**Background**

Touring theatres want a six-axis industrial robot arm that can dance on stage and be set up by their own crews. It stands on a wheeled stage platform and carries a small pneumatic gripper for props. We plan 1,000 a year. A separate control cabinet exists; it supplies motor power, 24 V and the stop circuit.

**Goals**

- Carry 16 kg at 1,611 mm from the vertical axis to the wrist centre. The load's centre may lie 150 mm beyond the tool face and 100 mm off its axis. Another 10 kg may ride above the elbow.
- Reach every direction round the base, with no blind sector.
- Turn at 140 degrees/s or more at base, shoulder and elbow, 300 at the next two axes and 550 at the tool face.
- Return to a position within 0.1 mm.
- Grip props of 0.3 kg.
- Keep pose and grip if power or air fails.
- Survive a control fault: base, shoulder and elbow must be stopped from full speed.
- Let a 100 kg performer stand on the platform.

**Constraints**

- Platform set up within 2.5 x 1.6 m; on the road it rolls through a 1.2 m door.
- 1,000 kg complete; nothing lifted by hand above 25 kg.
- A forklift with 150 x 60 mm tines lifts the arm off the platform.
- Tool face to ISO 9409-1-50. Venues can set floor anchors, four M12 on a 90 mm square. Air at 6 bar.
- Haze, dust and splashes must stay out of gears and electronics.
- Manufacturing cost of 22,000 euros without the cabinet.
- We are a mid-sized machine builder with machining, sheet-metal, welding and assembly shops. Foundries, forges, moulders, extruders, gear cutters, electronics houses and drive suppliers are within reach.

The designer's answer:

## What the load asks of each axis

**1. Size the shoulder first.** Stretched level, the load's centre lies 680 + 671 + 158 + 150 = 1,659 mm from the shoulder axis, so 16 kg make 260 N m. Ten kilograms above the elbow add 67 N m. I estimate link arm, forearm and wrist at 22, 44 and 14 kg, centred 0.3, 0.68 and 1.28 m out: 534 N m. The total is about 860 N m.

**2. Keep the wrist motors behind the elbow.** The alternative puts the A5 and A6 motors in the wrist. Each weighs 3.75 kg and would move 0.9 m outward, which adds about 66 N m and uses most of what the shoulder drive has left. So three equal motors sit behind the elbow and drive three concentric shafts through the forearm. The price is two nested bevel pairs at the wrist centre, and wrist axes that the controller must decouple.

**3. Choose drives in families.** The cost aim decides this: one servo and reducer for both A1 and A2, one servo three times in the wrist, and no output encoders. Torque available is motor torque x ratio x 0.85.

| Axis | Needs, N m | Has, N m | Reducer rating, N m | Speed, degrees/s | Motor, rpm |
|---|---|---|---|---|---|
| A1 | acceleration only | 945 | 1,225 | 156 | 3,220 |
| A2 | 860 | 950 | 1,225 | 156 | 3,250 |
| A3 | 240 | 475 | 600 | 156 | 3,250 |
| A4 | 51 + fork | 110 | 120 | 330 | 4,060 |
| A5 | 51 + fork | 65 | 120 | 330 | 2,340 |
| A6 | 16 | 36 | 37 | 615 | 2,470 |

The 51 N m are 157 N at 324 mm, the diagonal of 308 and 100 mm. With an estimated 190 kg m2 about A1, the motor's rotor included, 945 N m reach full speed in about 0.55 s. The main motors may run at 4,500 rpm and the wrist motors at 6,000. The reducers' own bearings carry the links; their tilting capacity must be confirmed with the supplier.

**4. Put backlash before the reduction.** A bevel pair has 0.08 mm of play. On A5 that is 0.08 / 26 / 34 x 158 = 0.014 mm at the tool face. Shims behind the gears set it.

## Turning past a full circle, and stopping there

**5. Let the A1 stop trail.** A fixed dog 22 degrees wide, meeting an arm 20 degrees wide, would leave 318 degrees and a blind sector. Here the dog carries a loose ring along for 29 degrees each way before it meets a buffer, so A1 works over +-185 degrees.

**6. Size the buffers by energy.** Polyurethane takes about 10 J/cm3 at half height. A 50 x 25 x 60 mm block gives 740 J on A1, against an estimated 705 J. A 40 x 55 mm buffer gives 690 J on A2, against an estimated 650 J. These margins are thin and assume that the stop circuit has cut the motors, which a control fault may delay. Both axes need larger buffers, sized with a margin for the motors' push until that cut as well. The drum, gears and link arm leave hardly any room round the present ones, so both stops must be laid out anew, with bosses, stop dog, loose ring and the link arm's lug sized for the new buffers' force. After such a blow the buffer is renewed and the column inspected. On A3 a 30 x 25 mm buffer gives 175 J; the energy of its blow, with the motor's push, must still be worked out, and the buffer enlarged if it falls short.

## Hollow links that also carry cables

**7. Cast the links in aluminium A356.** Welded steel could match their weight with thinner walls, but each link would then be formed from many pieces, welded and stress-relieved. High-pressure dies cannot form the long closed rooms. Sand moulds with cores can, and their patterns suit 1,000 a year. The link arm has 12 mm walls; at 2,400 N m its middle sees under 15 MPa, so stiffness and casting govern. The forearm tube, 108 mm across at its waist with a 9 mm wall, sees under 20 MPa at 1,200 N m. The base frame is cast iron, since weight low down helps.

**8. Lead the cables inside where they would chafe.** The set lies in a folded loop round the pedestal, in a 400 mm drum. It rises through the column, runs inside the link arm, and crosses shoulder and elbow in conduit. An outside hose brings air and valve signals to a box above the elbow.

**9. Seal gears and electronics separately.** Main gears run in oil behind lip seals and O-rings; the wrist has fluid grease. The resolver board sits under a cast cover on a gasket.

## Standing still on a stage floor

**10. Use ballast and anchors together.** A stop of A1 and A2 at peak torque asks an estimated 8,600 N m against tipping. Ballast alone, with the feet at the 1.6 m limit, would need 8,600 / (9.81 x 0.77) = 1,140 kg, over the mass limit. The feet stand 680 mm from the middle, so 890 kg give 5,900 N m, and about 3,700 N m without ballast. A floor bracket on each side supplies the rest: about 4,900 / 1.105 = 4,430 N in such a stop, on four M12 anchors. A blow on the A2 buffer asks more: 650 J over half its 55 mm, 134 mm from the axis, make 3,170 N m on average, against 2,400 at peak torque. Brackets and anchors must be sized for that together with the new buffers. The arm must never run unanchored. A switch at each floor bracket, closed only by a tightened anchor, must keep the motors off through the stop circuit until both are closed; this takes another lead to the cabinet, and the crew must still check each bracket's other three anchors and its bolts to the platform.

**11. Split the ballast.** Sixteen steel bars of 560 x 60 x 80 mm weigh 21 kg each, with handles. They lie in the platform under a hinged lid.

**12. Stiffen the lid for a performer.** With 100 kg in the middle of one 30 x 30 x 2 mm rib, 981 N x 570 mm / 4 gives about 75 MPa. The tail sheet alone, taken as a strip 250 mm wide and 3 mm thick over the same span, would see 981 x 570 / 4 / 375 = 373 MPa, and S235 yields at 235. So a like rib, welded between the side beams, carries its front edge. From there the sheet spans 177 mm to the rear beam, and a strip as wide as that sees 981 x 177 / 4 / 266 = 163 MPa. The lid has no springs: it needs about 10 kg of lift at its edge, with the arm turned away.

## Holding on without power

**13. Brake every motor, and latch the grip.** All six motors have spring-applied brakes. The gripper valve stays where it was last switched, a check valve holds the air, and a spring closes the jaws. With air, two faces at 42 N and a friction of 0.2 hold 17 N; a 0.3 kg prop weighs 3 N.

## Making

- Column, link arm, forearm, neck, fork: A356, sand cast with cores, then milled and bored.
- Cheek covers and board cover: A356, gravity die cast.
- Stop dog: 42CrMo4, investment cast, its post hardened.
- Pinions and bevels: 16MnCr5, cut, case hardened and ground.
- Shafts and pulleys: C45, turned, with splines or keyways.
- Wrist housings: aluminium 6061, turned.
- Platform, drum, valve box: S235, sawn or laser cut, formed and welded as needed.
- Bought: motors, reducers, belts, bearings, seals, buffers, castors, feet, gripper, valve, conduit.

## Assembly and service

1. Weld the platform and its hinged lid, and paint them; fit castors, outriggers and brackets.
2. Bolt the base down on two pins; add the A1 reducer, stop dog and column.
3. Fit the A1 motor, the A2 reducer and motor, then the link arm.
4. Build the wrist on a bench. Its splined shafts plug into the forearm, so it later draws off as a unit.
5. Join the forearm, draw in the cables, close the drum, fill oil and grease.
6. Level, anchor and zero. A1 to A5 have gauge notches; A6 has two engraved lines, set by eye.

## Check against the brief

- **16 kg at 1,611 mm, plus 10 kg:** reach met; holding torque met by estimate, with 10% spare on A2, to be tested. The 10 kg have no mount yet: the forearm offers only one spare M8 thread, so a bracket and its threads must be drawn.
- **No blind sector:** met, 370 degrees.
- **Speeds:** met, 156, 330 and 615 degrees/s.
- **0.1 mm return:** to be tested; no axis measures its output.
- **0.3 kg prop:** met with air.
- **Pose and grip without power or air:** to be tested.
- **Stops from full speed:** missed on A1 and A2, whose buffers are too small; not shown on A3; to be tested on all three main axes once these are larger. A4 and A6 have software limits only.
- **100 kg performer:** the ribs under lid and tail sheet are sufficient; the 3 mm sheet between the supports is to be tested on both.
- **Set-up area:** met, 2,190 x 1,420 mm.
- **1.2 m door:** met, 1,004 mm with outriggers and brackets off and the arm facing along the platform.
- **Mass:** met by estimate, 890 kg.
- **Hand lifting:** met, 21 kg.
- **Forklift:** pockets of 180 x 89 mm, with 81 mm left under one screw end, fit the tines; the lift is to be tested.
- **Interfaces:** met: ISO 9409-1-50, M12 holes on a 90 mm square, 6 bar.
- **Haze, dust, splashes:** to be tested.
- **Cost:** not costed; parts and hours must be priced against the 22,000 euros before release. Shared drives, sand castings and the missing output encoders serve it.

## Open points

The model that follows doesn't yet contain these, and each holds up its release:

- Step 6: stopping A1 and A2.
- Step 10: the anchor interlock, and brackets and anchors sized for a buffer stop.
- A mount for the 10 kg above the elbow.

The blow on A3 and the cost are still to be worked out.

design.py (build123d, millimetres) builds the pieces and their assembly, and ends with product, the parts list, where each made piece names the folder of its shop programs. Part 1 of 5:

FILE: design.py
"""Six-axis industrial robot, 16 kg at 1611 mm, with a pneumatic gripper, on a wheeled stage platform.

Each link has a frame of its own: x along the link, y to the robot's left. A4 to A6 meet in the wrist centre.
"""
import math
from bisect import bisect
from functools import cache
from itertools import accumulate
from typing import NamedTuple

from build123d import *


# ---------------------------------------------------------------- kinds of feature
WAYS = {"+X": (1, 0, 0), "-X": (-1, 0, 0), "+Y": (0, 1, 0), "-Y": (0, -1, 0), "+Z": (0, 0, 1), "-Z": (0, 0, -1)}
PITCH = {3: 0.5, 4: 0.7, 5: 0.8, 6: 1, 8: 1.25, 10: 1.5, 12: 1.75, 16: 2, 20: 2.5}  # ISO 261
CLEAR = {3: 3.4, 4: 4.5, 5: 5.5, 6: 6.6, 8: 9, 10: 11, 12: 13.5, 16: 17.5, 20: 22}  # ISO 273
LEAD = 0.5  # lead-in chamfer
SEAL_LEAD, LIP_LEAD = (1, 30), (1.5, 20)  # width and angle of the lead-in of a bore that takes a seal, and of a hub that enters a lip, DIN 3760
EDGE_BREAK = 0.25  # on the cut edges of sheets
SLIP, PRESS, RING_PLAY = 0.04, 0.01, 0.025  # off a shaft that slides in; on a ground bearing seat, m5; between a bearing's ring and a seat that it slides on
CLINCH_HOLE = 5.4  # of a self-clinching nut M4
POINT = math.tan(math.radians(20)) / 2  # height of a 140 degree drill point, per diameter
DRAFT = math.tan(math.radians(1.5))


def at(x=0, y=0, z=0, way="+Z", across=None):
    """The plane through a point that looks along way."""
    return Plane((x, y, z), x_dir=WAYS[across or ("+Y" if way[1] == "X" else "+X")], z_dir=WAYS[way])


def polar(radius, angle):
    return radius * math.cos(math.radians(angle)), radius * math.sin(math.radians(angle))


def ring(pcd, count, start=0):
    return tuple(polar(pcd / 2, start + 360 * k / count) for k in range(count))


def grid(xs, ys):
    return tuple((x, y) for x in xs for y in ys)


def oblong(x0, x1, y0, y1, r):
    """The corner circles of a rounded rectangle."""
    return (x1 - r, y0 + r, r), (x1 - r, y1 - r, r), (x0 + r, y1 - r, r), (x0 + r, y0 + r, r)


CENTRE = ((0, 0),)


class Holes(NamedTuple):
    """Holes that go down from a plane: drilled, tapped or reamed. spot: a counterbore (d, height) that ends on the plane."""
    plane: Plane
    points: tuple
    d: float
    depth: float
    kind: str = "drilled"
    spot: tuple = ()

    def places(self, lift=0):
        return [self.plane.location * Pos(x, y, lift) for x, y in self.points]


class Seat(NamedTuple):
    """A stepped bore, (d, depth) from the widest on, with a lead-in at its mouth; sealed: the steps that take a seal."""
    plane: Plane
    steps: tuple
    sealed: tuple = ()

    def lead(self, k):
        """The width and the angle of the lead-in of step k."""
        return SEAL_LEAD if k in self.sealed else (LEAD * (k == 0), 45)


class Notch(NamedTuple):
    """A 90 degree groove along the plane's x axis."""
    plane: Plane
    length: float = 8
    depth: float = 1.5


class Pocket(NamedTuple):
    """A milled recess whose floor is the plane; island: a round boss that is left standing at the plane's origin."""
    plane: Plane
    circles: tuple
    height: float
    island: float = 0


class Round(NamedTuple):
    """A turned shape along z: from start on, steps (d, to z) outside and inside. relief: a groove (d, from, to) in the bore; lip: the first step enters a lip seal."""
    start: float
    outside: tuple
    inside: tuple = ()
    relief: tuple = ()
    lip: bool = False


class Keyway(NamedTuple):
    """A DIN 6885 groove on the +x side of a bore; to: its floor, from the axis."""
    width: float
    to: float
    start: float
    end: float


class Splines(NamedTuple):
    """Involute splines along z, with a tooth of the shaft on +x: hobbed on a shaft, or broached through a hub."""
    teeth: int
    start: float
    end: float
    hub: bool = False
    module: float = 0.5
    backlash: float = 0.03

    @property
    def tip(self):
        return (self.teeth + 2) * self.module

    @property
    def bore(self):
        return (self.teeth - 2) * self.module

    @property
    def steps(self):
        """The shaft's end before hobbing, and the neck into which the hob runs out."""
        return (self.tip, self.end), (self.bore - self.module, self.end + 10)


class Motor(NamedTuple):
    side: float
    length: float
    pilot: float
    pcd: float
    screw: int
    hole: float
    flange: float
    shaft: float
    shaft_length: float
    key: float
    key_length: float
    centre_screw: int
    socket: float
    angled: bool
    grooves: tuple = ()

    @property
    def holes(self):
        return ring(self.pcd, 4, 45)

    @property
    def key_top(self):
        return self.shaft / 2 + 0.4 * self.key

    def mouth(self, k):
        """The mouth of the power (0) or resolver (1) socket."""
        y = (k - 0.5) * (self.socket + 12)
        if self.angled:
            return at(self.side / 2 + self.socket - 3, y, self.length - 62, "-Z")
        return at(self.side / 2 + 16, y, self.length - 42, "+X")


class Reducer(NamedTuple):
    """A two-stage cycloidal unit. z = 0 is the face that its case lies on, +z its output."""
    d: float
    flange: float
    spigot: float
    spigot_length: float
    nose: float
    carrier: float
    face: float
    case_pcd: float
    case_screw: int
    carrier_pcd: float
    carrier_screw: int
    case_pins: tuple = ()

    @property
    def case_holes(self):
        return ring(self.case_pcd, 16, 11.25)

    @property
    def carrier_holes(self):
        return tuple(polar(self.carrier_pcd / 2, a + b) for a in range(0, 360, 90) for b in (-20, 0, 20))

    @property
    def dowel(self):
        return polar(self.carrier_pcd / 2, 45)

    @property
    def gear_plane(self):
        """The middle of the spur stage."""
        return -self.spigot_length - 6.5


class Pulley(NamedTuple):
    teeth: int
    band: tuple
    blank: Round
    drive: Keyway | Splines


class Bevel(NamedTuple):
    """A mitre gear along +z, its apex at the origin."""
    teeth: int
    width: float
    hub: tuple
    bore: tuple
    keyway: Keyway
    relief: tuple = ()


class Stop(NamedTuple):
    """A round buffer that faces along the circle about an axis, in the given sense. The lug, 2 x half wide, meets it at angle."""
    axis: Plane
    radius: float
    angle: float
    sense: int
    half: float
    d: float
    height: float
    stud: int = 8
    rim: float = 2

    @property
    def seat(self):
        return self.axis.location * Rot(0, 0, self.angle) * Pos(self.radius, -self.sense * (self.half + self.height))

    @property
    def hole(self):
        return Holes(Plane(self.seat * at(way="+Y" if self.sense > 0 else "-Y").location), CENTRE, self.stud, self.stud + 5, "tapped")

    @property
    def face(self):
        """The side of the boss behind the buffer, milled flat."""
        reach = self.d / 2 + self.rim
        return Pocket(Plane(self.seat * Pos(0, 0, -reach)), oblong(-reach - 7, reach + 12, *sorted((0, (self.height - 5) * self.sense)), 8.5), 2 * reach + 2)

    def behind(self, out, back, r):
        """A circle of that boss: so far outside the buffer's axis, and behind its seat."""
        point = (self.axis.location.inverse() * self.seat * Pos(out, -self.sense * back)).position
        return point.X, point.Y, r


class Holder(NamedTuple):
    """A hose clamp: its bore, the height of its middle, the width and tilt of its ring, and the outlines of the steps of its foot."""
    bore: float
    height: float
    width: float = 18
    tilt: float = 0
    foot: tuple = ()

    @property
    def head(self):
        return Pos(0, 0, self.height) * Rot(0, -self.tilt, 0)


class Tray(NamedTuple):
    """A folded chassis, outside sizes: end walls at x = 0 and x = length, and a lip along each side."""
    length: float
    width: float
    rear: float
    front: float
    lip: float
    sheet: float


# ---------------------------------------------------------------- axes
DECK_HEIGHT = 330
SHOULDER_OUT, SHOULDER_UP, LINK_LENGTH, FOREARM_LENGTH, FOREARM_DROP, FLANGE_OUT = 260, 675, 680, 670, 35, 158
POSE = {"A1": 0, "A2": -27, "A3": 98, "A4": 0, "A5": -72, "A6": 0}
RANGE = {"A1": (-185, 185), "A2": (-155, 35), "A3": (-130, 154), "A4": (-350, 350), "A5": (-130, 130), "A6": (-350, 350)}
OVERRUN = 3  # from a software limit to the buffer
# Where each axis is zeroed: the feeler of a gauge cartridge is pushed into a notch of the next link; on A6 two engraved lines meet
ZERO = {"A1": 0, "A2": -120, "A3": 60, "A4": 0, "A5": 0, "A6": 0}
SHORT_GAUGE, LONG_GAUGE, FEELER, FEELER_GAP = 26.5, 63, 6, 0.5  # from a cartridge's seat to the notched face
BASE = Pos(0, 0, DECK_HEIGHT) * Rot(0, 0, -90)
COLUMN = BASE * Rot(0, 0, POSE["A1"])
LINK = COLUMN * Pos(SHOULDER_OUT, 0, SHOULDER_UP) * Rot(0, POSE["A2"], 0)
FOREARM = LINK * Pos(LINK_LENGTH, 0, 0) * Rot(0, POSE["A3"], 0)
NECK = FOREARM * Pos(FOREARM_LENGTH, 0, -FOREARM_DROP) * Rot(POSE["A4"], 0, 0)
FORK = NECK * Rot(0, POSE["A5"], 0)
FLANGE = FORK * Pos(FLANGE_OUT, 0, 0) * Rot(POSE["A6"], 0, 0)

# ---------------------------------------------------------------- motors and main gears
# Shafts to DIN 748
MAIN_MOTOR = Motor(side=120, length=225, pilot=110, pcd=145, screw=8, hole=9, flange=12, shaft=24, shaft_length=50, key=8, key_length=28, centre_screw=6, socket=26, angled=True)
ELBOW_MOTOR = Motor(side=100, length=190, pilot=95, pcd=115, screw=8, hole=9, flange=12, shaft=19, shaft_length=40, key=6, key_length=22, centre_screw=6, socket=26, angled=False)
WRIST_MOTOR = Motor(side=80, length=178, pilot=70, pcd=90, screw=5, hole=6.6, flange=10, shaft=14, shaft_length=30, key=5, key_length=16, centre_screw=5, socket=20, angled=True,
                    grooves=(-14, 0, 14))
# 1 + 62 / 20 x 40 pins = 125:1
SUN_TEETH, PLANET_TEETH, RING_PINS, SPUR_MODULE, SPUR_BACKLASH = 20, 62, 40, 1, 0.08
MAIN_REDUCER = Reducer(d=221, flange=24, spigot=186, spigot_length=22, nose=40, carrier=160, face=48, case_pcd=204, case_screw=10, carrier_pcd=136, carrier_screw=12,
                       case_pins=ring(204, 4, 67.5)[:2])
ELBOW_REDUCER = Reducer(d=183, flange=20, spigot=155, spigot_length=18, nose=28, carrier=130, face=36, case_pcd=169, case_screw=8, carrier_pcd=110, carrier_screw=10)
SUMP, SUMP_DEPTH = 170, 44  # the oil room behind a main reducer
PILOT_DEPTH, PIN_SLOT = 5, 1  # of a carrier in its link, and the radial room to each side of its dowel
HUB_GAP, PINION_WIDTH, PINION_NECK, HOB_RUN_OUT = 5, 12, 17, 0.5  # the run-out as a share of the hub's diameter
MAIN_HUB, ELBOW_HUB, SEAL_WALL, SEAL_WIDTH = 38, 30, 6, 7  # DIN 3760 lip seals run on the pinions' hubs
SEAL_WASHER = 1  # under the screw of a pinion, it keeps the oil out of the bore
FACE_SEAL, CORD, FACE_SEAL_DEPTH = 90, 2, 1.5  # an O-ring, squeezed 25%, shuts each carrier's bore off from its screws
# Hardened washers, ISO 7092, spread the carrier screws' preload on the castings: 31 kN of an M12 make 180 MPa, and 20 kN of an M10 125 MPa
MAIN_WASHER, ELBOW_WASHER = (13, 20, 2), (10.5, 18, 1.6)
CASE_PIN = (10, 20)  # a diamond pin clocks each main reducer's case on its casting; a dowel and a diamond pin locate the stop dog on the case
CASE_PIN_DEPTH = CASE_PIN[1] / 2 + 0.5


def face_seal_recess(face):
    return Pocket(face.offset(-FACE_SEAL_DEPTH), ((0, 0, FACE_SEAL / 2 + CORD),), FACE_SEAL_DEPTH)


def gauge_holes(seat, wall, spot=6):
    """The thread of a gauge cartridge, and the guide of its feeler."""
    return [Holes(seat, CENTRE, 8, 10, "tapped", (24, spot)), Holes(seat, CENTRE, FEELER, wall + 2, "reamed")]


def pin_holes(face, points, depth=5.5):
    """For the 5 x 10 diamond pins that clock the flanges of the wrist"""
    return Holes(face, points, 5, depth, "reamed")


def pin_slot(face, point, d=10, depth=12):
    """A spigot centres the piece, and one dowel in this radial slot clocks it"""
    radius, angle = math.hypot(*point), math.degrees(math.atan2(point[1], point[0]))
    return Pocket(face.offset(-depth), tuple((*polar(radius + side * PIN_SLOT, angle), d / 2) for side in (-1, 1)), depth)


def facing(holes, depth=None):
    """The holes of the piece that lies against these."""
    return holes._replace(plane=Plane(holes.plane.location * Rot(180, 0, 0)), points=tuple((x, -y) for x, y in holes.points), depth=depth or holes.depth, spot=())


# ---------------------------------------------------------------- platform
PLATFORM_REAR, PLATFORM_FRONT, PLATFORM_WIDTH = -730, 1450, 650
DECK_REAR, DECK_FRONT, DECK = -480, 300, 20
BEAM_HEIGHT, BEAM_WIDTH, BEAM_WALL = 200, 40, 4
PANEL, BAY_HALF = 3, PLATFORM_WIDTH / 2 - BEAM_WIDTH
FRAME_LENGTH = PLATFORM_FRONT - PLATFORM_REAR - 2 * PANEL
FRAME_MIDDLE, FRAME_Z, FRAME_BOTTOM = (PLATFORM_FRONT + PLATFORM_REAR) / 2, -DECK - BEAM_HEIGHT / 2, -DECK - BEAM_HEIGHT
CROSS_BEAMS = (PLATFORM_REAR + PANEL + BEAM_WIDTH / 2, -DECK_FRONT, DECK_FRONT, PLATFORM_FRONT - PANEL - BEAM_WIDTH / 2)
LID_REAR, HINGE_Y, HINGE_LENGTH = DECK_FRONT + 8, 185, 66
LID_RIBS, RIB, RIB_WALL, RIB_LENGTH = (590, 880, 1200), 30, 2, 2 * BAY_HALF - 10  # a dancer may stand on the lid
KNUCKLE_X, KNUCKLE_Z = PLATFORM_FRONT + 5, PANEL + 5 - DECK
# With the arm turned away, 10 kg at its edge lift the lid. It stands past centre in two check straps, which hang folded in the box when it is shut
LID_SWING, CHECK_LENGTH, CHECK_WIDTH, CHECK_THICK, CHECK_TAIL, CHECK_FOLD, CHECK_Y = 100, 310, 25, 3, 18, 8, BAY_HALF - 30
# Each strap is screwed to a lug under the lid and to one on a side beam, clear of the weights' way out
CHECK_LUG, CHECK_LUG_THICK = oblong(-20, 20, -20, BAY_HALF - CHECK_Y, 2), 6
CHECK_THREAD, CHECK_WASHER = Holes(at(z=CHECK_LUG_THICK), CENTRE, 6, CHECK_LUG_THICK + 2, "tapped"), (6.4, 18, 1.6)
LID_LUG, BEAM_LUG = at(1245, 0, -DECK, "-Z"), at(1331, 0, -70, "-X", "+Z")
HANDLE_X, HANDLE_SPAN, HANDLE_HEIGHT, HANDLE_ROD, HANDLE_BEND = 880, 86, 24, 6, 10
CASTORS = grid((-670, 420, 1390), (-280, 280))
CASTOR_PLATE, CASTOR_SHEET, CASTOR_PAD = oblong(-50, 50, -37, 37, 8), 4, 15
CASTOR_HOLES = Holes(at(z=CASTOR_PAD), grid((-40, 40), (-28, 28)), 8, CASTOR_PAD + 3, "tapped")
CASTOR_HEIGHT, WHEEL, CASTOR_TRAIL = DECK_HEIGHT + FRAME_BOTTOM - PANEL - CASTOR_PAD, 70, 22
LEG_X, LEG_REACH, LEG_HEIGHT, LEG_WIDTH, LEG_WALL, LEG_Z = (-655, 430, 1375), 385, 50, 40, 3, -170
# Outriggers and floor brackets are bolted to like pads on the side beams
SIDE_PAD, PAD_HALF, PAD_HEIGHT, PAD_BOLTS, PAD_ROWS, LEG_PLATE = 15, 70, 176, (-55, 55), (-70, 0, 70), 12
PAD_OUTLINE, PAD_AT = oblong(-PAD_HALF, PAD_HALF, -PAD_HEIGHT / 2, PAD_HEIGHT / 2, 4), at(z=FRAME_Z, way="+X")
PAD_THREADS = Holes(at(z=SIDE_PAD), grid(PAD_BOLTS, PAD_ROWS), 10, SIDE_PAD + 4, "tapped")
LEG_BOLTS = Holes(at(z=LEG_PLATE), grid(PAD_BOLTS, PAD_ROWS[::2]), CLEAR[10], LEG_PLATE + 1)
LEG_START, STRUT_SLOPE, STRUT_TOE = SIDE_PAD + LEG_PLATE, 15, 3.5
STRUT_LENGTH = (LEG_REACH - LEG_START - polar(LEG_HEIGHT / 2 - STRUT_TOE, STRUT_SLOPE)[1]) / math.cos(math.radians(STRUT_SLOPE))
STRUT = Pos(LEG_REACH, 0, LEG_Z + LEG_HEIGHT / 2) * Rot(0, STRUT_SLOPE, 0) * Pos(-STRUT_LENGTH, 0, STRUT_TOE - LEG_HEIGHT / 2)
STRUT_SOLE = Plane(STRUT.inverse() * at(LEG_REACH, 0, LEG_Z + LEG_HEIGHT / 2, "-Z").location)
# The spindle of a foot runs in a block that is welded into the open end of its leg and bears on the upper wall
FOOT_X, FOOT_BLOCK = LEG_REACH - 30, (50, 30, 43.5)
FOOT_BLOCK_TOP = LEG_HEIGHT / 2 - LEG_WALL
FOOT_BLOCK_CUTS = [Holes(at(), CENTRE, 16, FOOT_BLOCK[2] + 5, "tapped")]
LEG_CUTS = [Holes(at(FOOT_X, 0, -LEG_HEIGHT / 2, "-Z"), CENTRE, CLEAR[16], LEG_WALL + 1)]
# The brackets also take the 2400 Nm of A1 and the side forces, so that the spindles of the feet bear only their upright load. Their slots follow the levelling.
FLOOR_BRACKET_X, BRACKET_SLOT, SOLE_LENGTH, GUSSET = -95, 6, 150, (130, 130)
SOLE_TOP = LEG_PLATE - DECK_HEIGHT
BRACKET_PLATE = ((-PAD_HALF, SOLE_TOP - FRAME_Z), (PAD_HALF, SOLE_TOP - FRAME_Z), (PAD_HALF, PAD_HEIGHT / 2), (-PAD_HALF, PAD_HEIGHT / 2))
BRACKET_BOLTS = LEG_BOLTS._replace(points=grid(PAD_BOLTS, PAD_ROWS[:2]))
BRACKET_SLOTS = [Pocket(at(), tuple((x, y + side * BRACKET_SLOT, LEG_PLATE / 2) for side in (-1, 1)), LEG_PLATE) for x, y in BRACKET_BOLTS.points]
BRACKET_GUSSET = ((0, 0), (GUSSET[0], 0), (GUSSET[0], 8), (8, GUSSET[1]), (0, GUSSET[1]))
SOLE_OUTLINE = oblong(0, SOLE_LENGTH, -PAD_HALF - 6, PAD_HALF + 6, 6)
SOLE_HOLES = Holes(at(z=LEG_PLATE), grid((40, 130), (-45, 45)), CLEAR[12], LEG_PLATE + 1)
WEIGHTS, WEIGHT_WIDTH, WEIGHT_HEIGHT, WEIGHT_LENGTH = 16, 60, 80, 2 * BAY_HALF - 10  # 21 kg each, lifted out for the road
WEIGHT_PITCH, WEIGHT_HANDLE = WEIGHT_WIDTH + 2, (130, 50, 12, 20)  # room for rolled bar 1 over size; span, height, rod and bend
WEIGHT_START = CROSS_BEAMS[-2] + BEAM_WIDTH / 2


def on_sides(xs):
    """Places on both side beams, with x outward."""
    return [Pos(x, side * PLATFORM_WIDTH / 2, 0) * Rot(0, 0, side * 90) for x in xs for side in (-1, 1)]


# ---------------------------------------------------------------- base
FOOT_HEIGHT, BOLT_SEAT, TROUGH_FLOOR, RIM_TOP, PEDESTAL_TOP, BASE_WEB = 42, 22, 18, 72, 320, 12
DRUM_RADIUS, DRUM_SHEET, DRUM_BOTTOM, DRUM_TOP, DRUM_GAP = 200, 2, 45, 396, 0.2  # the gap at a seam, in degrees
RIM_RADIUS = DRUM_RADIUS - DRUM_SHEET
FOOT = ((228, -68, 20), (228, 68, 20), (0, 0, 214), (-232, 183, 35), (-232, -183, 35), (0, 0, 214))
ANCHORS = ((221, 0), (-230, 182), (-230, -182))
BASE_PINS = grid((-165,), (-185, 185))
ANCHOR_HOLES = Holes(at(z=BOLT_SEAT), ANCHORS, CLEAR[20], BOLT_SEAT + 1)
A1_SEAT = at(z=PEDESTAL_TOP)
A1_CASE_HOLES = Holes(A1_SEAT, MAIN_REDUCER.case_holes, 10, 24, "tapped")
A1_CASE_PIN = Holes(A1_SEAT, MAIN_REDUCER.case_pins[:1], CASE_PIN[0], CASE_PIN_DEPTH, "reamed")
RIM_SCREW_Z, RIM_SCREW_ANGLES = 59, (50, 100, 135)
RIM_HOLES = [Holes(Plane(Rot(0, 0, side * a) * at(RIM_RADIUS, 0, RIM_SCREW_Z, "+X").location), CENTRE, 5, 14, "tapped") for side in (1, -1) for a in RIM_SCREW_ANGLES]
STRAP_RADIUS, STRAP_ANGLES, STRAP_SHEET, STRAP_Z, SEAM_SCREW_ANGLE, SEAM_SCREW_Z = RIM_RADIUS - 2 * SLIP, (-45, 10), 6, (120, 366), 7, (131, 305)
BAND_Z = (376, 392)  # a band clamp draws the top of the drum together
SEAM_SCREWS = [Rot(0, 0, -SEAM_SCREW_ANGLE) * at(RIM_RADIUS, 0, z, "+X").location for z in SEAM_SCREW_Z]
STRAP_CUTS = [Holes(Plane(place), CENTRE, 5, STRAP_SHEET + 3, "tapped") for place in SEAM_SCREWS]
WINDOW_ANGLE, WINDOW_Z = 152, (78, 250)  # the cables' way into the connector box
LOOP_RADIUS, LOOP_ANGLE = 160, 135  # where the A1 cable loop is held
LOOP_AIM = 23  # its clamp on the column is turned in toward the gear, round which the loop is drawn
BASE_POST = Holes(at(*polar(LOOP_RADIUS, LOOP_ANGLE), 32), CENTRE, 8, 16, "tapped", (36, 6))
BOX = Tray(length=230, width=296, rear=253, front=22, lip=24, sheet=3)  # the connector box
BOX_AT = Pos(-206 - BOX.length, 0, FOOT_HEIGHT - 2)
BOX_FEET = grid((-224, -244), (-85, 85))
BOX_HOLES = Holes(at(z=FOOT_HEIGHT - 2), BOX_FEET, 6, 14, "tapped")
BOX_POST = Holes(BOX_HOLES.plane, ((-230, 0),), 8, 12, "tapped")
BASE_EARTH = Holes(BOX_HOLES.plane, ((-240, -118),), 5, 12, "tapped")
BASE_PLUGS = [Holes(at(0, side * 113.8, PEDESTAL_TOP - 34, way), CENTRE, 10, 32, "tapped") for side, way in ((1, "+Y"), (-1, "-Y"))]
TROUGH_DRAIN = Holes(at(0, FOOT[2][2], TROUGH_FLOOR + 4.5, "+Y"), CENTRE, 8, 36)
BASE_FIXTURE = Holes(A1_SEAT.offset(-SUMP_DEPTH), ring(130, 3, 90), 10, 16, "tapped")  # hold the casting on the mill, and are plugged with sealant
BASE_CUTS = [
    Seat(A1_SEAT, ((MAIN_REDUCER.spigot, MAIN_REDUCER.spigot_length + 1),), (0,)), A1_CASE_HOLES, A1_CASE_PIN,
    Pocket(at(z=DRUM_BOTTOM - 1), ((0, 0, RIM_RADIUS + 31),), RIM_TOP, 2 * RIM_RADIUS),
    Pocket(at(z=BOLT_SEAT), oblong(199, 275, -58, 58, 21), 24),
    *[Pocket(at(z=BOLT_SEAT), oblong(x - 70, x + 26, min(y - 26, 1.25 * y), max(y + 26, 1.25 * y), 20), 24) for x, y in ANCHORS[1:]],
    Pocket(BOX_HOLES.plane, oblong(-295, -203, -165, 165, 21), 6), BOX_HOLES, BOX_POST, BASE_EARTH,
    ANCHOR_HOLES._replace(plane=at(way="-Z")), Holes(at(way="-Z"), BASE_PINS, 16, 20, "reamed"), BASE_POST]
DECK_CUTS = [Holes(at(), ANCHORS, 20, DECK + 6, "tapped"), Holes(at(), BASE_PINS, 16, DECK + 2, "reamed")]

# ---------------------------------------------------------------- rotating column
PLATE_RADIUS, PLATE_BOTTOM, PLATE_TOP, PAD_TOP = 212, 398, 424, 418
PLATE = ((0, 0, PLATE_RADIUS), (85, 198, 20), (-85, 198, 20), (0, 0, PLATE_RADIUS), (-85, -198, 20), (85, -198, 20))
A1_FACE, A1_MOTOR_Z, A1_BOSS = PEDESTAL_TOP + MAIN_REDUCER.face, 430, 92
SHOULDER_RADIUS, SHOULDER_RIM, SHOULDER_RIGHT, SHOULDER_LEFT, A2_MOTOR_Y = 120, -58, -50, 26, 58
COLUMN_LEAN = 45
SHOULDER_FRONT, SHOULDER_BACK = ((SHOULDER_OUT + x, SHOULDER_UP + z) for x, z in ring(2 * SHOULDER_RADIUS, 2, -COLUMN_LEAN))
# The sections of the leg fan out from the plate to a diameter of the shoulder: front x and z, back x and z, right y in front and behind, left y, right and left corner radius
COLUMN_ROWS = [(203, 408, -132, 408, -112, -112, 52, 52, 20), (205, 455, -114, 480, -104, -108, 46, 42, 19), (234, 497, -48, 556, -88, -103, 34, 24, 17),
               (276, 532, 38, 630, -70, -96, 28, 11, 15), (316, 564, 116, 702, -60, -66, 26, 5, 14), (*SHOULDER_FRONT, *SHOULDER_BACK, SHOULDER_RIM, SHOULDER_RIM, SHOULDER_LEFT, 4, 14)]
COLUMN_WALL, MOTOR_BAY, BAY_RIGHT, BAY_LEFT, A2_SUMP_DEPTH = 12, oblong(-200, 94, A1_MOTOR_Z + 2, 700, 12), 82, 100, 62
BAY_WINDOW = oblong(-200, 94, 580, 760, 40)  # over the right wall
MOTOR_PAD = oblong(-64, 64, -64, 64, 11)
A1_MOTOR = at(z=A1_MOTOR_Z, across="+Y")
A2_SEAT = at(SHOULDER_OUT, SHOULDER_RIGHT, SHOULDER_UP, "-Y")
A2_MOTOR = at(SHOULDER_OUT, A2_MOTOR_Y, SHOULDER_UP, "+Y", "-Z")
A1_CARRIER_HOLES = Holes(at(z=A1_FACE + 27), MAIN_REDUCER.carrier_holes, CLEAR[12], 28, spot=(MAIN_WASHER[1] + 1, 42))
A1_MOTOR_HOLES = Holes(A1_MOTOR, MAIN_MOTOR.holes, 8, 16, "tapped")
A2_MOTOR_HOLES = A1_MOTOR_HOLES._replace(plane=A2_MOTOR)
A2_CASE_HOLES = A1_CASE_HOLES._replace(plane=A2_SEAT)
A2_CASE_PIN = A1_CASE_PIN._replace(plane=A2_SEAT)
# The buffers are of polyurethane 95 Shore A, which takes 10 J a cm3 when squeezed to half: 740 J on A1, 690 J on A2 and 175 J on A3.
BUFFER, ELBOW_BUFFER, BLOCK_BUFFER = (40, 55), (30, 25), (50, 25, 60)
BLOCK_THREAD = Holes(at(), CENTRE, 8, 12, "tapped")
A2_STOP_RADIUS, A2_STOP_Y, A2_LUG_ANGLE, A2_LUG_SPREAD, A2_LUG_RADIUS, A2_LUG_END = 134, -82, -12, 3, 16, -68
A2_STOP_AXIS = at(SHOULDER_OUT, A2_STOP_Y, SHOULDER_UP, "-Y")
A2_AIM = 6  # each buffer faces the lug squarely so many degrees into its stroke
A2_STOPS = [Stop(A2_STOP_AXIS, A2_STOP_RADIUS, A2_LUG_ANGLE - end - sense * (A2_LUG_SPREAD + OVERRUN + A2_AIM), sense, A2_LUG_RADIUS - polar(A2_STOP_RADIUS, A2_AIM)[1], *BUFFER, rim=4)
            for end, sense in zip(RANGE["A2"], (-1, 1))]
A2_BUFFERS = [stop.hole for stop in A2_STOPS]
# Each buffer stands on a round boss that curls round the gear into the flank of the leg: behind the seat, toward the axis, toward the flank, radius
A2_BOSS = ((-3, 0, 0, 23), (12, 1, 0, 23.5), (28, 8, 5, 24), (44, 20, 18, 23), (60, 36, 40, 18))
# A1 makes more than a turn, so its stop trails: a dog on the base meets the arm of a loose ring on the column, and takes it along to one of two buffers
# The hardened dog takes 60 kN. It stands on the wall of a ring that all 16 case screws clamp and both dowels locate, so its zeroing notch keeps its place through a blow or a refit
DOG_ANGLE, DOG_HALF, DOG_X, DOG_FOOT, DOG_WALL, DOG_HEIGHT = 112.5, 11, (111, 125), 14, 32, 52
DOG_RAMP = Plane(Pos(60, 0, DOG_WALL) * Rot(0, -12, 0))
DOG_AT = Pos(0, 0, PEDESTAL_TOP + MAIN_REDUCER.flange) * Rot(0, 0, DOG_ANGLE)
DOG_HOLES = Holes(Plane(Rot(0, 0, -DOG_ANGLE) * Pos(0, 0, DOG_FOOT)), MAIN_REDUCER.case_holes, CLEAR[10], DOG_FOOT + 1)
CASE_TOP_PINS = A1_CASE_PIN._replace(plane=A1_SEAT.offset(MAIN_REDUCER.flange), points=MAIN_REDUCER.case_pins)
DOG_PINS = facing(CASE_TOP_PINS._replace(plane=Plane(Rot(0, 0, -DOG_ANGLE))))
DOG_VENTS = DOG_PINS._replace(d=8, depth=DOG_FOOT + 1, kind="drilled")  # let the air out, and a punch in
DOG_NOTCH = Notch(at(sum(DOG_X) / 2, 0, DOG_HEIGHT))
TRAIL_HUB, TRAIL_PLAY, TRAIL_RING, TRAIL_REACH, TRAIL_HALF, TRAIL_THICK = 2 * A1_BOSS - 6, 0.6, 218, 185, 10, 20
TRAIL_ROOF, TRAIL_ANGLE, TRAIL_BUFFER = PLATE_BOTTOM + 2, DOG_ANGLE + 180, 155
TRAIL_Z = TRAIL_ROOF - TRAIL_THICK - TRAIL_PLAY
TRAIL_SWING = RANGE["A1"][1] + OVERRUN - (180 - DOG_HALF - TRAIL_HALF)
TRAIL_ARM = ((0, 0), polar(TRAIL_REACH, -TRAIL_HALF), polar(TRAIL_REACH, TRAIL_HALF))
# Each flank of the arm at its buffer, seen from below, and the side on which that buffer lies
TRAIL_ENDS = [(Plane(Rot(0, 0, TRAIL_ANGLE - side * (TRAIL_SWING + TRAIL_HALF)) * at(z=TRAIL_ROOF, way="-Z").location), side) for side in (1, -1)]
TRAIL_LUG, TRAIL_LUG_BACK = ((126, 63, 6), (177, 63, 6), (161, 97, 6), (118, 97, 6)), 100
TRAIL_SWEEP = ((179, BLOCK_BUFFER[2] - 11, 11), (117, BLOCK_BUFFER[2] - 11, 11), (95, -75, 11), (141, -114, 11), (179, -45, 11))
TRAIL_SCREW_SEAT = oblong(104, 178, TRAIL_LUG_BACK, TRAIL_LUG_BACK + 18, 8.5)  # the back of each lug is milled flat for its screw's head
A1_BUFFERS = [Holes(Plane(end.location * at(TRAIL_BUFFER, side * TRAIL_LUG_BACK, BLOCK_BUFFER[1] / 2, "+Y" if side > 0 else "-Y").location), CENTRE, CLEAR[8], TRAIL_LUG_BACK - BLOCK_BUFFER[2] + 1)
              for end, side in TRAIL_ENDS]
TRAIL_RESTS = [Holes(Plane(Rot(0, 0, a) * at(TRAIL_HUB / 2, 0, TRAIL_Z - 5, "+X").location), CENTRE, 6, 10, "tapped") for a in (DOG_ANGLE + 90 * k for k in range(4))]  # the ring lies on four screw heads


def sided(circles, side):
    """The circles as they are, or mirrored about x."""
    return tuple((x, side * y, r) for x, y, r in circles)[::side]


POCKET_HOLES = Holes(at(z=PAD_TOP), grid((-70, 0, 70), (-200, 200)), 12, 22, "tapped")
CABLE_SLOT, SLOT_LINER = ((-160, 48, 26), (-168, -50, 26)), 1.5
COLUMN_POST = Holes(at(*polar(LOOP_RADIUS - 10, LOOP_ANGLE), PLATE_BOTTOM + 4, "-Z"), CENTRE, 8, 11, "tapped", (36, 6))
COLUMN_HOLDER = Holes(at(-132, -142, PAD_TOP), CENTRE, 8, 21, "tapped", (36, 8))
COLUMN_CLIP = Holes(at(-100, 125, PAD_TOP), CENTRE, 8, 21, "tapped", (36, 8))
COLUMN_EARTH = Holes(at(10, 155, PAD_TOP + 2), CENTRE, 5, 12, "tapped", (44, 6))
COLUMN_PLUGS = Holes(at(SHOULDER_OUT, SHOULDER_LEFT - 2, SHOULDER_UP, "+Y"), grid((0,), (-74, 74)), 10, 16, "tapped", (18, 6))
A2_GAUGE_ANGLE, GAUGE_EAR = A2_LUG_ANGLE - ZERO["A2"], 16
A1_GAUGE = gauge_holes(Plane(Rot(0, 0, -ZERO["A1"]) * DOG_AT * DOG_NOTCH.plane.location).offset(SHORT_GAUGE), 23)
A2_GAUGE = gauge_holes(Plane(Pos(SHOULDER_OUT, 0, SHOULDER_UP) * Rot(0, -A2_GAUGE_ANGLE, 0) * at(A2_STOP_RADIUS, A2_LUG_END + LONG_GAUGE, 0, "+Y").location), LONG_GAUGE - 4)
MOTOR_PILOT_DEPTH = 3.5
MAIN_SEAL_DEPTH = MOTOR_PILOT_DEPTH + SEAL_WIDTH  # the seal is shut in between its shoulder and the motor's spigot
MOTOR_SEAT = ((MAIN_MOTOR.pilot, MOTOR_PILOT_DEPTH), (MAIN_HUB + 2 * SEAL_WALL, MAIN_SEAL_DEPTH), (MAIN_HUB + 5, A2_MOTOR_Y - SHOULDER_RIGHT - A2_SUMP_DEPTH + 1))
# Oil is pumped in at the base until it shows at the vent. The dome above keeps 90 cm3 of air over 480 cm3 of oil, so that 40 K raise the pressure by 0.3 bar
AIR_DOME = (84, 30)
A1_VENT = Holes(Plane(Rot(0, 0, -45) * at(TRAIL_HUB / 2, 0, A1_FACE + 7, "+X").location), CENTRE, 6, 10, "tapped")
COLUMN_FIXTURE = Holes(at(z=PLATE_BOTTOM, way="-Z"), ((56, -155), (106, 130), (-56, 155)), CLEAR[8], 27)  # hold the casting on the mill
COLUMN_CUTS = [
    Seat(at(z=A1_FACE - PILOT_DEPTH, way="-Z"), ((MAIN_REDUCER.carrier, PILOT_DEPTH), AIR_DOME)),
    pin_slot(at(z=A1_FACE, way="-Z", across="+Y"), MAIN_REDUCER.dowel), face_seal_recess(at(z=A1_FACE, way="-Z")), COLUMN_POST, COLUMN_FIXTURE,
    Pocket(at(z=TRAIL_ROOF, way="-Z"), ((0, 0, DOG_X[1] + 4),), TRAIL_ROOF - A1_FACE + PILOT_DEPTH, TRAIL_HUB), *[Pocket(end, sided(TRAIL_SWEEP, side), 30) for end, side in TRAIL_ENDS],
    *[Pocket(end.offset(3), sided(TRAIL_SCREW_SEAT, side), 27) for end, side in TRAIL_ENDS],
    Pocket(A1_MOTOR, MOTOR_PAD, 7), Seat(A1_MOTOR, (*MOTOR_SEAT[:2], (MAIN_HUB + 5, 38)), (1,)), A1_CARRIER_HOLES, A1_MOTOR_HOLES,
    *[Pocket(at(z=PAD_TOP), oblong(-125, 125, *ys, 11), 10) for ys in ((172, 229), (-229, -172))], POCKET_HOLES,
    Pocket(at(z=PLATE_BOTTOM - 1), CABLE_SLOT, 30), COLUMN_HOLDER, COLUMN_CLIP, COLUMN_EARTH,
    Pocket(A2_SEAT, ((0, 0, MAIN_REDUCER.d / 2 + 1.5),), 55), Seat(A2_SEAT, ((MAIN_REDUCER.spigot, MAIN_REDUCER.spigot_length + 1),), (0,)), A2_CASE_HOLES,
    A2_CASE_PIN, Seat(A2_MOTOR, MOTOR_SEAT, (1,)), A2_MOTOR_HOLES,
    COLUMN_PLUGS, *A1_GAUGE, *A2_GAUGE, *[stop.face for stop in A2_STOPS]]
COLUMN_JIG = [*A1_BUFFERS, *A2_BUFFERS, *TRAIL_RESTS, A1_VENT, Holes(A1_VENT.plane, CENTRE, 5, (TRAIL_HUB - AIR_DOME[0]) / 2 + 1)]
POCKET_X, POCKET_Y, POCKET_HEIGHT, POCKET_SHEET, POCKET_BEND, ARM_SHEET = (-285, 115), (305, 495), 94, 5, 10, 12  # they lift the robot off its platform: 125 MPa in a jolt of 2 g
POCKET_ARM = ((85, 186, 10), (105, 300, 10), (105, 492, 10), (-275, 492, 10), (-275, 300, 10), (-85, 186, 10))
POCKET_ARM_HOLDER = Holes(at(-150, 260, ARM_SHEET), CENTRE, 8, ARM_SHEET + 3, "tapped")
POCKET_ARM_SPARE = POCKET_ARM_HOLDER._replace(plane=at(85, 335, ARM_SHEET))  # a spare fixing point

# ---------------------------------------------------------------- link arm
# x, outer y, inner y, lower z, upper z, fullness, parting
LINK_ROWS = [(-122, -252, -106, -122, 122, 5, 0), (70, -251, -106, -114, 114, 4.5, 0), (200, -246, -106, -98, 98, 4, 0), (350, -240, -106, -88, 88, 4, 0),
             (480, -233, -106, -83, 83, 4, 0), (560, -217, -110, -83, 83, 4.5, 0), (630, -192, -114, -85, 85, 5.5, 0), (700, -173, -116, -84, 84, 6, 0)]
LINK_END, LINK_WALL = -LINK_ROWS[0][0], 12
A2_FACE = SHOULDER_RIGHT - MAIN_REDUCER.face
ELBOW_SEAT_Y = -80
A3_FACE = ELBOW_SEAT_Y - ELBOW_REDUCER.face
ELBOW_RADIUS, ELBOW_OUTER, TIP_BOSS_Y, COLLAR_RADIUS = 91, -178, -150, 104
LOWER_FLOOR, UPPER_FLOOR = A2_FACE - 27, A3_FACE - 21
LOWER_OPENING, UPPER_OPENING = ((0, 0, 98), (90, 0, 42)), ((LINK_LENGTH, 0, 80), (560, -16, 36))
A2_CARRIER_HOLES = Holes(at(0, LOWER_FLOOR + 2, 0, "-Y"), MAIN_REDUCER.carrier_holes, CLEAR[12], 26, spot=(MAIN_WASHER[1] + 1, 5))
A3_CARRIER_HOLES = Holes(at(LINK_LENGTH, UPPER_FLOOR + 2, 0, "-Y"), ELBOW_REDUCER.carrier_holes, CLEAR[10], 20, spot=(ELBOW_WASHER[1] + 2, 5))
LINK_HOLDERS = [Holes(at(x, y, 20, "-Y"), CENTRE, 8, 14, "tapped") for x, y in ((175, -260), (455, -250))]
LINK_POSTS = [Holes(at(x, floor + 2, z, "-Y"), CENTRE, 8, 11, "tapped", (30, 5)) for x, floor, z in ((100, LOWER_FLOOR, 0), (570, UPPER_FLOOR, 16))]
LINK_EARTH = Holes(at(10, LOWER_FLOOR + 2, 0, "-Y"), CENTRE, 5, 12, "tapped", (44, 5))
A3_STOP_RADIUS, A3_STOP_Y, A3_LUG_HALF, A3_GAUGE_ANGLE = 112, -89, 26, 189
A3_PAD_Y = A3_STOP_Y + ELBOW_BUFFER[0] / 2 + 2  # the notched pad of the forearm passes under the lug
A2_NOTCH = Notch(Plane(Rot(0, -A2_LUG_ANGLE, 0) * at(A2_STOP_RADIUS, A2_LUG_END, 0, "+Y").location))
A3_GAUGE = gauge_holes(Plane(Pos(LINK_LENGTH, 0, 0) * Rot(0, -A3_GAUGE_ANGLE, 0) * at(A3_STOP_RADIUS, A3_PAD_Y - LONG_GAUGE, 0, "-Y").location), LONG_GAUGE - 2, 16)
LINK_CUTS = [
    Seat(at(0, A2_FACE + PILOT_DEPTH, 0, "+Y"), ((MAIN_REDUCER.carrier, PILOT_DEPTH),)), pin_slot(at(0, A2_FACE, 0, "+Y", "+Z"), MAIN_REDUCER.dowel),
    Seat(at(LINK_LENGTH, A3_FACE + PILOT_DEPTH, 0, "+Y"), ((ELBOW_REDUCER.carrier, PILOT_DEPTH),)),
    pin_slot(at(LINK_LENGTH, A3_FACE, 0, "+Y", "+Z"), ELBOW_REDUCER.dowel), A2_CARRIER_HOLES, A3_CARRIER_HOLES,
    face_seal_recess(at(0, A2_FACE, 0, "+Y")), face_seal_recess(at(LINK_LENGTH, A3_FACE, 0, "+Y")),
    *[Pocket(pad.plane, oblong(-32, 32, -66, 26, 11), 5) for pad in LINK_HOLDERS], *LINK_HOLDERS, *LINK_POSTS, LINK_EARTH,
    Pocket(A2_NOTCH.plane, oblong(-11.5, 11.5, -40, 40, 11), 4), A2_NOTCH, A3_GAUGE[0]]


# ---------------------------------------------------------------- forearm
def on_a4(x, way="+X"):
    """The plane across the A4 axis at x, in the forearm's frame."""
    return at(x, 0, -FOREARM_DROP, way)


HOUSING_REAR, HOUSING_HALF, HOUSING_TOP, HOUSING_BOTTOM, HOUSING_WALL = -135, 53, 109, -179, 10
HOUSING = ((-170, HOUSING_BOTTOM + 10, 10), (-85, HOUSING_BOTTOM + 40, 40), (110, -50, 36), (130, -20, 30), (85, HOUSING_TOP - 30, 30), (-170, HOUSING_TOP - 10, 10))
MOUTH, MOUTH_RADIUS, MOUTH_BORE, MOUTH_DEPTH, MOUTH_SEAM, TUBE_WALL = 457, 71, 116, 88, 402, 9
TUBE = ((60, 30), (59.5, 170), (56, 260), (54, 315), (58, 350), (66, 378), (MOUTH_RADIUS, 400))  # radius, x
A3_MOTOR_Y, A3_PAD, BULKHEAD = 64, oblong(-58, 58, -58, 80, 12), (-76, -44)
A3_SEAT, A3_MOTOR = at(0, ELBOW_SEAT_Y, 0, "-Y"), at(0, A3_MOTOR_Y, 0, "+Y")
A3_SUMP, A3_SUMP_DEPTH, A3_SEAL_DEPTH = 150, 33, 60
ELBOW_BAND, ELBOW_BAND_Y = ((*polar(101, 72), 6), (0, 0, 106), (*polar(101, 143), 6), (*polar(84, 141), 6), (*polar(84, 74), 6)), 71  # a raised band on the elbow's ring
A3_CASE_HOLES = Holes(A3_SEAT, ELBOW_REDUCER.case_holes, 8, 18, "tapped")
A3_MOTOR_HOLES = Holes(A3_MOTOR, ELBOW_MOTOR.holes, 8, 16, "tapped")
A3_STOPS = [Stop(at(0, A3_STOP_Y, 0, "-Y"), A3_STOP_RADIUS, 180 + end - sense * OVERRUN, sense, A3_LUG_HALF, *ELBOW_BUFFER) for end, sense in zip(RANGE["A3"], (1, -1))]
A3_BUFFERS = [stop.hole for stop in A3_STOPS]
A3_NOTCH = Notch(Plane(Rot(0, -A3_GAUGE_ANGLE - ZERO["A3"], 0) * at(A3_STOP_RADIUS, A3_PAD_Y, 0, "-Y").location))
MOTOR_PLATE, MOTOR_PITCH, SPACER = 12, 100, 16
TAKE_UP = (-4, 1)  # the motors of A4 and A5 slide so far in to take their belts, and out to tension them
MOTOR_FACE = HOUSING_REAR - MOTOR_PLATE
PLATE_HOLES = Holes(on_a4(HOUSING_REAR, "-X"), grid((-46.5, 46.5), (-115, -50, 50, 115)), 5, 16, "tapped")
PLATE_PINS = Holes(PLATE_HOLES.plane, ((-46.5, -82), (46.5, 82)), 5, 9, "reamed")  # keep the A6 motor in line with its shaft
WRIST_MOTORS = {"A4": at(MOTOR_FACE, 0, MOTOR_PITCH - FOREARM_DROP, "-X"), "A5": at(MOTOR_FACE, 0, -MOTOR_PITCH - FOREARM_DROP, "-X"), "A6": on_a4(MOTOR_FACE - SPACER, "-X")}
MOUTH_HOLES = Holes(on_a4(MOUTH), ring(131, 20, 9), 5, 13, "tapped")
MOUTH_PIN = pin_holes(on_a4(MOUTH), ring(131, 1, 270))
VALVE_BOX = Tray(length=330, width=144, rear=94, front=94, lip=22, sheet=2)
VALVE_BOX_AT = Pos(-205, 28, HOUSING_TOP + 4)
VALVE_BOX_HOLES = Holes(at(z=HOUSING_TOP + 4), grid((-95, 70), (-20, 20)), 6, 11, "tapped")
FOREARM_HOLDER = Holes(at(172, 0, 28), CENTRE, 8, 17, "tapped", (36, 6))
FOREARM_CLIP = Holes(at(-50, HOUSING_HALF + 1, 78, "+Y"), CENTRE, 8, 17, "tapped", (36, 6))
BROW_SLOPE = math.degrees(math.atan2(HOUSING[4][1] - HOUSING[3][1], HOUSING[3][0] - HOUSING[4][0]))
FOREARM_EARTH = Holes(Plane(Pos(HOUSING[4][0], 0, HOUSING[4][1]) * Rot(0, BROW_SLOPE, 0) * Pos(23, 0, HOUSING[4][2])), CENTRE, 5, 12, "tapped")
FOREARM_SPARE = Holes(at(212, 0, 27), CENTRE, 8, 17, "tapped", (18, 6))  # a spare fixing point
FOREARM_FLATS = [Pocket(at(x, y, 16), oblong(-19, 19, -7, 7, 6.5), 7) for x, y in ((262, -20), (290, 17))]
A3_PORT_Y, A4_PORT_X, A4_GAUGE_X, A4_GAUGE_Y, GAUGE_PLATE = -62.5, 414, 426, MOUTH_RADIUS + 2, 6
FOREARM_PLUGS = [Holes(at(A4_PORT_X, 0, 35), CENTRE, 10, 19, "tapped", (18, 6))]  # over the grease port of the A4 reducer
FOREARM_PLUGS += [Holes(at(0, A3_PORT_Y, -ELBOW_RADIUS - 1, "-Z"), CENTRE, 10, 19, "tapped", (18, 10))]
A3_FILLER = Holes(Plane(Rot(0, -112.5, 0) * at(104.6, A3_PORT_Y, 0, "+X").location), CENTRE, 10, 12, "tapped")  # midway between two case screws
FOREARM_JIG = [*A3_BUFFERS, FOREARM_EARTH, A3_FILLER, Holes(A3_FILLER.plane, CENTRE, 8.5, 32)]
GAUGE_PLATE_AT, GAUGE_PLATE_OUTLINE = at(A4_GAUGE_X, A4_GAUGE_Y - GAUGE_PLATE, -FOREARM_DROP, "+Y"), oblong(-14, 14, -24, 24, 3)
GAUGE_PLATE_HOLES = Holes(GAUGE_PLATE_AT, grid((0,), (-17, 17)), 4, 8, "tapped")
GAUGE_PLATE_CUTS = [Holes(at(z=GAUGE_PLATE), CENTRE, 8, GAUGE_PLATE + 3, "tapped"), Holes(at(z=GAUGE_PLATE), GAUGE_PLATE_HOLES.points, CLEAR[4], GAUGE_PLATE + 1)]

# Through a window in the left wall the belts are led on and plucked
HATCH_AT, HATCH, HATCH_SHEET, BELT_WINDOW = at(0, HOUSING_HALF - 1, -FOREARM_DROP, "+Y"), oblong(-126, -63, -96, 96, 6), 2, oblong(-114, -75, -85, 85, 8.5)
HATCH_HOLES = Holes(HATCH_AT, grid((-120, -69), (-90, 0, 90)), 4, 8, "tapped")
A4_BEARING, BULKHEAD_HALF, BULKHEAD_CORE = BULKHEAD[0] + 2, 47, 46
BEARING_HOLES = Holes(on_a4(A4_BEARING, "-X"), ring(69, 2, 90), 5, 13, "tapped", (17, 4))  # two washers hold the outer ring against its shoulder
FOREARM_CUTS = [
    Pocket(A3_SEAT, ((0, 0, ELBOW_RADIUS + 4),), 26), Pocket(VALVE_BOX_HOLES.plane, oblong(-125, 100, -45, 45, 11), 6),
    Seat(A3_SEAT, ((ELBOW_REDUCER.spigot, ELBOW_REDUCER.spigot_length + 1), (A3_SUMP, A3_SUMP_DEPTH), (ELBOW_HUB + 2 * SEAL_WALL, A3_SEAL_DEPTH), (ELBOW_HUB + 4, A3_SEAL_DEPTH + 5)), (0, 2)), A3_CASE_HOLES,
    Seat(A3_MOTOR, ((ELBOW_MOTOR.pilot, 5), (60, 28))), A3_MOTOR_HOLES, PLATE_HOLES, PLATE_PINS, Seat(on_a4(BULKHEAD[0], "-X"), ((58, 9), (55, 11), (52, 33))), BEARING_HOLES,
    Seat(on_a4(MOUTH), ((MOUTH_BORE, MOUTH_DEPTH),)), MOUTH_HOLES, MOUTH_PIN, VALVE_BOX_HOLES, FOREARM_HOLDER, FOREARM_CLIP, FOREARM_SPARE, *FOREARM_FLATS, *FOREARM_PLUGS,
    Pocket(GAUGE_PLATE_AT, oblong(-14.5, 14.5, -32, 32, 5.5), 6), GAUGE_PLATE_HOLES, Holes(GAUGE_PLATE_AT, CENTRE, CLEAR[8], 14),
    Pocket(HATCH_AT, tuple((x, y, r + 0.5) for x, y, r in HATCH), 3), Pocket(HATCH_AT.offset(-13), BELT_WINDOW, 13), HATCH_HOLES,
    *[stop.face for stop in A3_STOPS], Pocket(A3_NOTCH.plane, ((0, 0, 15),), 4), A3_NOTCH]
MOTOR_PLATE_OUTLINE = oblong(-HOUSING_HALF, HOUSING_HALF, HOUSING_BOTTOM + FOREARM_DROP, HOUSING_TOP + FOREARM_DROP, 8)
# The screws of a sliding motor go into two bars, which lie captive between the plate and the forearm
NUT_BAR, NUT_BAR_THICK, NUT_BAR_SEAT, MOTOR_BOLT = (43, 5.5), 6, 8, WRIST_MOTOR.holes[0][0]
NUT_BAR_OUTLINE = oblong(-NUT_BAR[0], NUT_BAR[0], -NUT_BAR[1], NUT_BAR[1], 4)
NUT_BAR_CUTS = [Holes(at(z=NUT_BAR_THICK), grid((-MOTOR_BOLT, MOTOR_BOLT), (0,)), 5, NUT_BAR_THICK + 2, "tapped")]
NUT_BARS = [(side, side * MOTOR_PITCH + y) for side in (-1, 1) for y in (-MOTOR_BOLT, MOTOR_BOLT)]


def take_up_slot(x, y, side, d, floor=-0.5):
    return Pocket(at(x, y, floor), tuple((0, side * shift, d / 2) for shift in TAKE_UP), MOTOR_PLATE - floor)


NUT_BAR_ROOM = oblong(-NUT_BAR[0] - 0.4, NUT_BAR[0] + 0.4, TAKE_UP[0] - NUT_BAR[1] - 0.4, TAKE_UP[1] + NUT_BAR[1] + 0.4, 4.4)
NUT_BAR_POCKETS = [Pocket(at(0, y, NUT_BAR_SEAT, "-Z"), sided(NUT_BAR_ROOM, -side), NUT_BAR_SEAT) for side, y in NUT_BARS]
MOTOR_PLATE_CUTS = [Seat(at(z=MOTOR_PLATE), ((WRIST_MOTOR.pilot, MOTOR_PLATE + 0.5),)), *[take_up_slot(0, side * MOTOR_PITCH, side, WRIST_MOTOR.pilot + 0.2) for side in (-1, 1)],
                    *[take_up_slot(x, y, side, CLEAR[5], NUT_BAR_SEAT - 0.5) for side, y in NUT_BARS for x in (-MOTOR_BOLT, MOTOR_BOLT)],
                    Holes(at(z=MOTOR_PLATE), WRIST_MOTOR.holes, 5, MOTOR_PLATE + 2, "tapped"),
                    Holes(at(z=MOTOR_PLATE), PLATE_HOLES.points, CLEAR[5], MOTOR_PLATE + 1), PLATE_PINS._replace(plane=at(z=MOTOR_PLATE), depth=MOTOR_PLATE + 1)]
# The spacer of the A6 motor reaches through the plate, and holds the two bearings of the A5 pulley
SPACER_BLANK = Round(-24, ((WRIST_MOTOR.pilot - 1, -MOTOR_PLATE), (WRIST_MOTOR.pilot - SLIP, 0), (104, SPACER)), ((58, -17), (55, -15), (49, 2.7), (52, SPACER - 4), (WRIST_MOTOR.pilot, SPACER)))
SPACER_CUTS = [Holes(at(z=SPACER), WRIST_MOTOR.holes, CLEAR[5], SPACER + 1)]


def pinion(motor, hub, reach):
    """The blank of an input pinion, z from the motor's flange; reach: to the middle of its teeth"""
    teeth = reach - PINION_WIDTH / 2
    return Round(HUB_GAP, ((hub, teeth - HOB_RUN_OUT * hub), (PINION_NECK, teeth), ((SUN_TEETH + 2) * SPUR_MODULE, teeth + PINION_WIDTH)),
                 ((motor.shaft, motor.shaft_length), (CLEAR[motor.centre_screw], teeth + PINION_WIDTH)), keyway_relief(motor), True)


def motor_keyway(motor):
    return Keyway(motor.key, motor.key_top + 0.3, HUB_GAP, HUB_GAP + motor.key_length + 3)


def keyway_relief(motor):
    """The groove at the end of a blind keyway, into which the slotting tool and its chip run out."""
    way = motor_keyway(motor)
    return math.ceil(math.hypot(2 * way.to, way.width)), way.end - 1, way.end + 3


A1_PINION = pinion(MAIN_MOTOR, MAIN_HUB, A1_MOTOR_Z - PEDESTAL_TOP - MAIN_REDUCER.gear_plane)
A2_PINION = pinion(MAIN_MOTOR, MAIN_HUB, A2_MOTOR_Y - SHOULDER_RIGHT + MAIN_REDUCER.gear_plane)
A3_PINION = pinion(ELBOW_MOTOR, ELBOW_HUB, A3_MOTOR_Y - ELBOW_SEAT_Y + ELBOW_REDUCER.gear_plane)

# ---------------------------------------------------------------- wrist drives, all
# A4: 30/24 x 59 = 73.75.  A5: 30/24 x 34 = 42.5.  A6: 22/32 x 35 = 24.06.  On the A4 axis a piece's z is the forearm's x.
A4_RATIO, A5_RATIO, A6_RATIO = 59, 34, 35
BELT_PITCH, BELT_WIDTH, BELT_BACK, PITCH_LINE, GROOVE_DEPTH, GROOVE_RADIUS = 5, 9, 1.7, 0.57, 2.2, 1.6  # HTD 5M
KEY, KEY_SUNK = (3, 10), 0.6  # DIN 6885 A: width and length; the share of its height that lies in the shaft
TRANSFER_X, BEVEL_MODULE, BEVEL_BACKLASH = 79.6, 2, 0.08  # the backlash of a pair
BEVEL_SHIM = 0.5  # behind each bevel, chosen for the backlash
STEADY_BUSH, STEADY_GROOVE = (255, 270), 11  # a guide strip in a groove of the A6 shaft lifts the speed at which that whirls from 2600 to 10000 rpm; the shaft runs at 2500
# The three shafts belong to the wrist, which holds them along their axis. Their splined ends plug into the two pulleys and the coupling, and float there:
# the forearm can grow with heat, and the wrist draws off as a unit once its ring of screws and the A4 gauge are out.
A4_SPLINES, A5_SPLINES, A6_SPLINES = Splines(58, -96, -77), Splines(38, -114, -98), Splines(20, -131, -117)
LAND = 0.1  # ground off where a lip seal runs, h11
A4_CASE = MOUTH - MOUTH_DEPTH + 18  # the face that the reducer lies on
A4_INPUT = A4_CASE - 24
